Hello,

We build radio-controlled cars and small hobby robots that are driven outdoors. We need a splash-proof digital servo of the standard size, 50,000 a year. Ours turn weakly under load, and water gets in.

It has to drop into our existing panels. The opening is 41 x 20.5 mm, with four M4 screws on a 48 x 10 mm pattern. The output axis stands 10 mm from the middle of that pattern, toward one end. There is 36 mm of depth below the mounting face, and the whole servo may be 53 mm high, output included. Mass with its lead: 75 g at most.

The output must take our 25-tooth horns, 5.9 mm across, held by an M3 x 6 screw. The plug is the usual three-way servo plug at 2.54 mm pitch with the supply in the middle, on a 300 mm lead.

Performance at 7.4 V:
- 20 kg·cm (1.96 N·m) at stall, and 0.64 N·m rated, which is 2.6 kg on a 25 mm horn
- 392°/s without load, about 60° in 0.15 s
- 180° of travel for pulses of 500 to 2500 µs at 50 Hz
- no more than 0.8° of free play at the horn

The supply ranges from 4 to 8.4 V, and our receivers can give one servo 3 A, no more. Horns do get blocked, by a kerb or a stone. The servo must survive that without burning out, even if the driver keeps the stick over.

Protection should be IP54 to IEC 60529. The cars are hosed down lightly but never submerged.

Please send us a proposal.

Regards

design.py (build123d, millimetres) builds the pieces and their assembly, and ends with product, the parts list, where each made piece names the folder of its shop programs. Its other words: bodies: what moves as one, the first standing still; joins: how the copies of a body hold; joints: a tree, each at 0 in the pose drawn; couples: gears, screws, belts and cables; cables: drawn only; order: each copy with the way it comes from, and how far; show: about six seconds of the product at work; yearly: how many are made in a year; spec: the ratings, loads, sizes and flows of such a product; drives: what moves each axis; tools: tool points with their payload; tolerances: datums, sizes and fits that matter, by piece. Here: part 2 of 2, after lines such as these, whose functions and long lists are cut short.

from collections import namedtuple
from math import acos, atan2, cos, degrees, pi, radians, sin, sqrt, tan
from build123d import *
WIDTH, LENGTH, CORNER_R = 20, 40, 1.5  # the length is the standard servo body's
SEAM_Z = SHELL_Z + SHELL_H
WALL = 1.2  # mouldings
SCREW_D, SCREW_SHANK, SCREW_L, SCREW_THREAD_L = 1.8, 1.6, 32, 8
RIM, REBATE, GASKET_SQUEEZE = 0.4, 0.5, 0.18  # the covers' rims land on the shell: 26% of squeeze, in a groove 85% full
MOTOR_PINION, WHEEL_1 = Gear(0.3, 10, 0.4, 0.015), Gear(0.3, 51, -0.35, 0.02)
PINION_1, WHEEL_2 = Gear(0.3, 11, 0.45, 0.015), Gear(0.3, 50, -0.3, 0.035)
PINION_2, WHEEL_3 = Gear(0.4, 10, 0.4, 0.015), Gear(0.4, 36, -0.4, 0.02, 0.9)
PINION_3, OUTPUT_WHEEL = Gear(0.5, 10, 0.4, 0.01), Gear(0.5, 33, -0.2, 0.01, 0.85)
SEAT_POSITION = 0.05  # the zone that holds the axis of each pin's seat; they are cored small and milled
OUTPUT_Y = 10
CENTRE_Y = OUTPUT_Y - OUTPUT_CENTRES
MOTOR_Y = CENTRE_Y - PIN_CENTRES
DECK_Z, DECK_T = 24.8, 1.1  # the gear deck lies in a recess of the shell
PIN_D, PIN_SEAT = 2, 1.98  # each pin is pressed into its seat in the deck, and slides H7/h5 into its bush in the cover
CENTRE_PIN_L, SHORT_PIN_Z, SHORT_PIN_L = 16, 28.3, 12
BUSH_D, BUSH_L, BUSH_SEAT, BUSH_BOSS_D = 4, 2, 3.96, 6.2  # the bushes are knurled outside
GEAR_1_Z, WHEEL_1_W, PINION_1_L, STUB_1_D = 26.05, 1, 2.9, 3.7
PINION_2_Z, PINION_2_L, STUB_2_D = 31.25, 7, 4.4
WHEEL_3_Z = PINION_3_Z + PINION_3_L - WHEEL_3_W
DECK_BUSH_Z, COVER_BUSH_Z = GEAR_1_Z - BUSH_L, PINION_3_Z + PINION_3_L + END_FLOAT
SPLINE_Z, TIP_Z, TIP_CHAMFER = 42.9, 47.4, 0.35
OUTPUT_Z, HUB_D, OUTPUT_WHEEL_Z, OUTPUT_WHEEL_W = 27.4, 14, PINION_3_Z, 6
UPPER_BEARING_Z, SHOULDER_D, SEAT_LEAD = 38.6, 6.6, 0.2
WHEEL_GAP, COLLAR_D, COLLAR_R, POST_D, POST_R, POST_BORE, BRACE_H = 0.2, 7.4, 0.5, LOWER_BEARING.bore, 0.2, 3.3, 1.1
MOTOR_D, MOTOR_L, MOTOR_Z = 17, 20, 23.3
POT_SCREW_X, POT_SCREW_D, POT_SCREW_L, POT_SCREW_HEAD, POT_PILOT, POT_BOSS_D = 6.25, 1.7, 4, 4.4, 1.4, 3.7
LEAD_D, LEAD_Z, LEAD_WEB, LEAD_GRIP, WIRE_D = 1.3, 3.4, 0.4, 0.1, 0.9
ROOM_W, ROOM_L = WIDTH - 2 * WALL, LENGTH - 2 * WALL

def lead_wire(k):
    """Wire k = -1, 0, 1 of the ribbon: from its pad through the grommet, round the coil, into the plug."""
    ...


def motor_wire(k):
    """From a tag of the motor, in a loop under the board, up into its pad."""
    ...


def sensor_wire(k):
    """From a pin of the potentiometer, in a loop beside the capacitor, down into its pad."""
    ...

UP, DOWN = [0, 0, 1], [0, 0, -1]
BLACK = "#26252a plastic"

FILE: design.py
MOTOR = "DC motor 17 x 20, 7.4 V 18000 rpm, 2.3 ohm, 11 mNm at 3 A"
POTENTIOMETER = "carbon-film servo potentiometer 5k, endless, with a split drive tab"
LOWER, UPPER = "open ball bearing MR126, 6x12x3", "open ball bearing MR106, 6x10x2.5"


def hinge(name, y, z, **more):
    return {"name": name, "type": "hinge", "on": "frame", "moves": name, "at": [0, y, z], "axis": UP, **more}


def forming_thread(d, start, end):
    return [{"male": True, "d": d, "pitch": -0.6, "from": [0, 0, start], "to": [0, 0, end]}]


def pin_seat(y, z, d):
    return {"at": [0, y, z], "d": d, "position": SEAT_POSITION}


def numbers(name, count):
    return [f"{name}-{k + 1}" for k in range(count)]


def sealed_screw(k):
    """The ring is stretched over the thread onto the plain shank, and goes into its gland with the head."""
    return [{"group": f"screw {k}", "steps": [{"put": [f"Case screw-{k}"]}, {"put": [f"Screw seal-{k}"], "from": UP, "travel": SCREW_L + 1}]},
            {"put": [f"@screw {k}"], "from": DOWN, "travel": 35}]


product = {
    "name": "Splash-proof digital servo, 20 kg cm",
    "yearly": 50000,
    "pieces": {
        "Shell": {"folder": "shell", "material": "aluminium 6063-T6", "finish": "#f0303c anodised aluminium"},
        "Top cover": {"folder": "top_cover", "material": "PA6-GF30", "finish": BLACK},
        "Bottom cover": {"folder": "bottom_cover", "material": "PA6-GF30", "finish": BLACK},
        "Gear deck": {"folder": "gear_deck", "material": "PA6-GF30", "finish": BLACK},
        "Label": {"folder": "label", "material": "PET", "finish": "#e4e4e4 plastic"},
        "Gasket": {"folder": "gasket", "material": "silicone", "finish": "orange rubber"},
        "Grommet": {"folder": "grommet", "material": "rubber NBR", "finish": "black rubber"},
        "Control board": {"folder": "control_board", "material": "FR4"},
        "Motor pinion": {"folder": "motor_pinion", "material": "brass C360", "finish": "brass"},
        "First wheel": {"folder": "first_wheel", "material": "aluminium 7075-T6", "finish": "aluminium"},
        "First pinion": {"folder": "first_pinion", "material": "phosphor bronze", "finish": "bronze"},
        "Second wheel": {"folder": "second_wheel", "material": "brass C360", "finish": "brass"},
        "Second pinion": {"folder": "second_pinion", "material": "phosphor bronze", "finish": "bronze"},
        "Third wheel": {"folder": "third_wheel", "material": "brass C360", "finish": "brass"},
        "Third pinion": {"folder": "third_pinion", "material": "phosphor bronze", "finish": "bronze"},
        "Output gear": {"folder": "output_gear", "material": "brass C360", "finish": "brass"},
        "Pin bush": {"folder": "pin_bush", "material": "brass C360", "finish": "brass"},
        "Deck bush": {"folder": "deck_bush", "material": "brass C360", "finish": "brass"},
        "Motor": {"bought": MOTOR, "material": "steel", "finish": "zinc steel", "grams": 12},
        "Motor rotor": {"bought": MOTOR, "material": "steel", "finish": "steel", "grams": 7},
        "Potentiometer": {"bought": POTENTIOMETER, "material": "PBT-GF30", "finish": "black plastic", "grams": 0.8},
        "Potentiometer shaft": {"bought": POTENTIOMETER, "material": "acetal (POM)", "finish": "black plastic", "grams": 0.2},
        "Lower bearing inner ring": {"bought": LOWER, "material": "bearing steel 100Cr6", "finish": "steel", "grams": 0.4},
        "Lower bearing outer ring": {"bought": LOWER, "material": "bearing steel 100Cr6", "finish": "steel", "grams": 0.85},
        "Upper bearing inner ring": {"bought": UPPER, "material": "bearing steel 100Cr6", "finish": "steel", "grams": 0.15},
        "Upper bearing outer ring": {"bought": UPPER, "material": "bearing steel 100Cr6", "finish": "steel", "grams": 0.4},
        "Centre pin": {"bought": "hardened ground parallel pin 2h5x16", "material": "bearing steel 100Cr6", "finish": "steel"},
        "Short pin": {"bought": "hardened ground parallel pin 2h5x12", "material": "bearing steel 100Cr6", "finish": "steel"},
        "Output seal": {"bought": "ORING 5x1"},
        "Screw seal": {"bought": "ORING 1.5x0.5"},
        "Case screw": {"bought": "thread-forming screw for plastics 1.8x32, cross-recessed pan head, black zinc plated", "material": "steel", "finish": "blackened steel",
                       "threads": forming_thread(SCREW_D, SCREW_THREAD_L - SCREW_L, -SCREW_L)},
        "Potentiometer screw": {"bought": "thread-forming screw for plastics 1.7x4, cross-recessed washer head", "material": "steel", "finish": "zinc steel",
                                "threads": forming_thread(POT_SCREW_D, 0, -POT_SCREW_L)},
        "Plug": {"bought": "JR plug of the 300 mm supply and signal lead, 3 sockets at 2.54, 8.4 V 3 A", "material": "PA6", "finish": "black plastic", "grams": 0.5},
    },
    "bodies": {
        "frame": ["Shell-1"],
        "output": ["Output gear-1", "Upper bearing inner ring-1", "Lower bearing outer ring-1", "Potentiometer shaft-1"],
        "third gear": ["Third wheel-1", "Third pinion-1"],
        "second gear": ["Second wheel-1", "Second pinion-1"],
        "first gear": ["First wheel-1", "First pinion-1"],
        "rotor": ["Motor rotor-1", "Motor pinion-1"],
    },
    # Each wheel is keyed by its pinion's teeth as well as pressed; the potentiometer is screwed as well as glued;
    # the motor is centred by its nose, keyed by the pegs, and glued along the two flanks of its cradle
    "joins": [
        ["Motor pinion-1", "Motor rotor-1", "press"],
        ["First pinion-1", "First wheel-1", "press"],
        ["Second pinion-1", "Second wheel-1", "press"],
        ["Third pinion-1", "Third wheel-1", "press"],
        ["Lower bearing outer ring-1", "Output gear-1", "press"],
        ["Deck bush-1", "Gear deck-1", "press"],
        ["Centre pin-1", "Deck bush-1", "press"],
        ["Short pin-1", "Gear deck-1", "press"],
        ["Pin bush-1", "Top cover-1", "press"],
        ["Pin bush-2", "Top cover-1", "press"],
        ["Gear deck-1", "Top cover-1", "press"],
        ["Motor-1", "Gear deck-1", "press"],
        ["Potentiometer-1", "Gear deck-1", "glue"],
        ["Motor-1", "Shell-1", "glue"],
        ["Label-1", "Top cover-1", "glue"],
    ],
    "joints": [
        hinge("output", OUTPUT_Y, UPPER_BEARING_Z, range=[-90, 90]),
        hinge("third gear", CENTRE_Y, WHEEL_3_Z),
        hinge("second gear", MOTOR_Y, PINION_2_Z),
        hinge("first gear", CENTRE_Y, GEAR_1_Z),
        hinge("rotor", MOTOR_Y, MOTOR_Z),
    ],
    "couples": [
        {"follows": "third gear", "drive": "output", "ratio": -OUTPUT_WHEEL.teeth / PINION_3.teeth, "between": ["Third pinion-1", "Output gear-1"]},
        {"follows": "second gear", "drive": "third gear", "ratio": -WHEEL_3.teeth / PINION_2.teeth, "between": ["Second pinion-1", "Third wheel-1"]},
        {"follows": "first gear", "drive": "second gear", "ratio": -WHEEL_2.teeth / PINION_1.teeth, "between": ["First pinion-1", "Second wheel-1"]},
        {"follows": "rotor", "drive": "first gear", "ratio": -WHEEL_1.teeth / MOTOR_PINION.teeth, "between": ["Motor pinion-1", "First wheel-1"]},
    ],
    # In deck and cover the seats of both gear pins are milled in one holding, from the output bearing's seat
    "tolerances": {
        "Gear deck": {"datums": [[0, -ROOM_L / 2 + WALL, 0], [POST_D / 2, OUTPUT_Y, OUTPUT_Z + 1 - DECK_Z], [PIN_SEAT / 2, MOTOR_Y, SHORT_PIN_Z + 1 - DECK_Z]],
                      "features": [pin_seat(MOTOR_Y, SHORT_PIN_Z + 1 - DECK_Z, PIN_SEAT), pin_seat(CENTRE_Y, DECK_BUSH_Z + 1 - DECK_Z, BUSH_SEAT)]},
        "Top cover": {"datums": [[(WIDTH - RIM) / 2, 0, 0], [0, OUTPUT_Y, UPPER_BEARING_Z + 1 - SEAM_Z], [0, MOTOR_Y, COVER_BUSH_Z + 1 - SEAM_Z]],
                      "features": [pin_seat(y, COVER_BUSH_Z + 1 - SEAM_Z, BUSH_SEAT) for y in (MOTOR_Y, CENTRE_Y)]},
    },
    # The controller holds the motor's current to 3 A at any supply: 11 mN m x 275.4 x 0.9 a mesh gives the 1.96 N m, and the final test
    # trims the limit down on a train that runs more freely. 18,000 rpm gives 60 degrees in 0.15 s.
    # At that torque the tooth roots see, notch included (ISO 6336), 270 MPa in the output and third wheels and 245 in the second
    # (brass, yield 310), and 280 at most in the pinions (bronze, yield 450). At the rated torque the flanks see 570 MPa, under the
    # 715 up to which the brass beds in and then stays.
    "drives": [{"joint": "output", "by": ["Motor-1", "Motor rotor-1"], "rated": 0.64, "peak": 1.96, "speed": 392, "brake": False}],
    "tools": [{"on": "Output gear-1", "at": [0, OUTPUT_Y, TIP_Z], "payload_kg": 2.6}],
    # Rails: VBAT, 4 to 8.4 V, 1 A rated and limited to 3 A at stall, from the receiver by the red and brown wires to J1;
    #        +3V3, 10 mA, from the regulator U2.
    # Motor: H-bridge Q1 to Q4 (5 A) over the shunt R8, two wires from the pads M1. It brakes through Q1 and Q4 (3.5 A at most, none of it in the lead).
    # Motor current: the amplifier U3 on +3V3 reads the shunt, 0.4 V an ampere, for the comparator of U1.
    # Potentiometer: +3V3, an analogue input of U1 and ground, three wires from the pads RV1.
    # Pulse: yellow wire to J1 and a timer input of U1. Thermistor: on the board beside the motor's can, at an analogue input.
    # After 8 s of stall the current falls to 1 A, and above 70 C the drive stops. For an emergency stop the supply is cut.
    "cables": [
        *[{"d": LEAD_D, "finish": f"{colour} plastic", "through": lead_wire(k)} for k, colour in ((-1, "brown"), (0, "red"), (1, "yellow"))],
        *[{"d": WIRE_D, "finish": "red plastic", "through": motor_wire(k)} for k in range(2)],
        *[{"d": WIRE_D, "finish": "red plastic", "through": sensor_wire(k)} for k in range(3)],
    ],
    # The gearbox is built on the deck, which an anvil backs while bush and pins are pressed. Each pressed pair of gears is tried with a gauge pin.
    # Teeth, pins and bearings are greased before the top cover goes on. Motor and potentiometer go in with their wires on; these are
    # soldered to the board outside the shell, once it lies in the bottom cover over grommet and gasket
    "order": [
        {"put": ["Gear deck-1"]},
        {"put": ["Deck bush-1"], "from": UP, "travel": 10},
        {"group": "gear 1", "steps": [{"put": ["First wheel-1"]}, {"put": ["First pinion-1"], "from": UP, "travel": 4}]},
        {"put": ["@gear 1"], "from": [1, 0, 0], "travel": 20},
        {"put": ["Centre pin-1", "Short pin-1"], "from": UP, "travel": 18},
        {"group": "motor", "steps": [
            {"put": ["Motor-1", "Motor rotor-1"]},
            {"put": ["Motor pinion-1"], "from": UP, "travel": 5}]},
        {"put": ["@motor"], "from": DOWN, "travel": 12},
        {"group": "output", "steps": [
            {"put": ["Output gear-1"]},
            {"put": ["Lower bearing inner ring-1", "Lower bearing outer ring-1"], "from": DOWN, "travel": 5}]},
        {"put": ["@output"], "from": UP, "travel": 15},
        {"put": ["Potentiometer-1", "Potentiometer shaft-1"], "from": DOWN, "travel": 16},
        {"put": numbers("Potentiometer screw", 2), "from": DOWN, "travel": 8},
        {"put": ["Shell-1"], "from": DOWN, "travel": 28},
        {"group": "gear 2", "steps": [{"put": ["Second wheel-1"]}, {"put": ["Second pinion-1"], "from": UP, "travel": 4}]},
        {"put": ["@gear 2"], "from": UP, "travel": 15},
        {"group": "gear 3", "steps": [{"put": ["Third wheel-1"]}, {"put": ["Third pinion-1"], "from": DOWN, "travel": 5}]},
        {"put": ["@gear 3"], "from": UP, "travel": 20},
        {"put": ["Upper bearing inner ring-1", "Upper bearing outer ring-1"], "from": UP, "travel": 12},
        {"put": ["Output seal-1"], "from": UP, "travel": 8},
        {"put": ["Gasket-1"], "from": UP, "travel": 22},
        {"group": "top", "steps": [{"put": ["Top cover-1"]}, {"put": numbers("Pin bush", 2), "from": DOWN, "travel": 14}]},
        {"put": ["@top"], "from": UP, "travel": 22},
        {"group": "bottom", "steps": [
            {"put": ["Bottom cover-1"]},
            {"put": ["Grommet-1"], "from": UP, "travel": 8},
            {"put": ["Gasket-2"], "from": UP, "travel": 8},
            {"put": ["Control board-1"], "from": UP, "travel": 8}]},
        {"put": ["@bottom"], "from": DOWN, "travel": 14},
        *[step for k in range(1, 5) for step in sealed_screw(k)],
        {"put": ["Label-1"], "from": UP, "travel": 8},
        {"put": ["Plug-1"], "from": UP, "travel": 8},
    ],
    "show": [
        {"move": {"output": 90}, "seconds": 1.2},
        {"move": {"output": -90}, "seconds": 2},
        {"move": {"output": 45}, "seconds": 1.2},
        {"move": {"output": -45}, "seconds": 0.9},
        {"move": {"output": 0}, "seconds": 0.7},
    ],
    # Volts and watts are those at stall; the grams include the lead
    "spec": {"size": [None, WIDTH, TIP_Z], "grams": 67, "volts": 7.4, "watts": 22, "ip": 54,
             "mates": [["Output gear-1", "M3"]],
             "loads": [{"joint": "output", "newton_metres": 1.96}]},
}
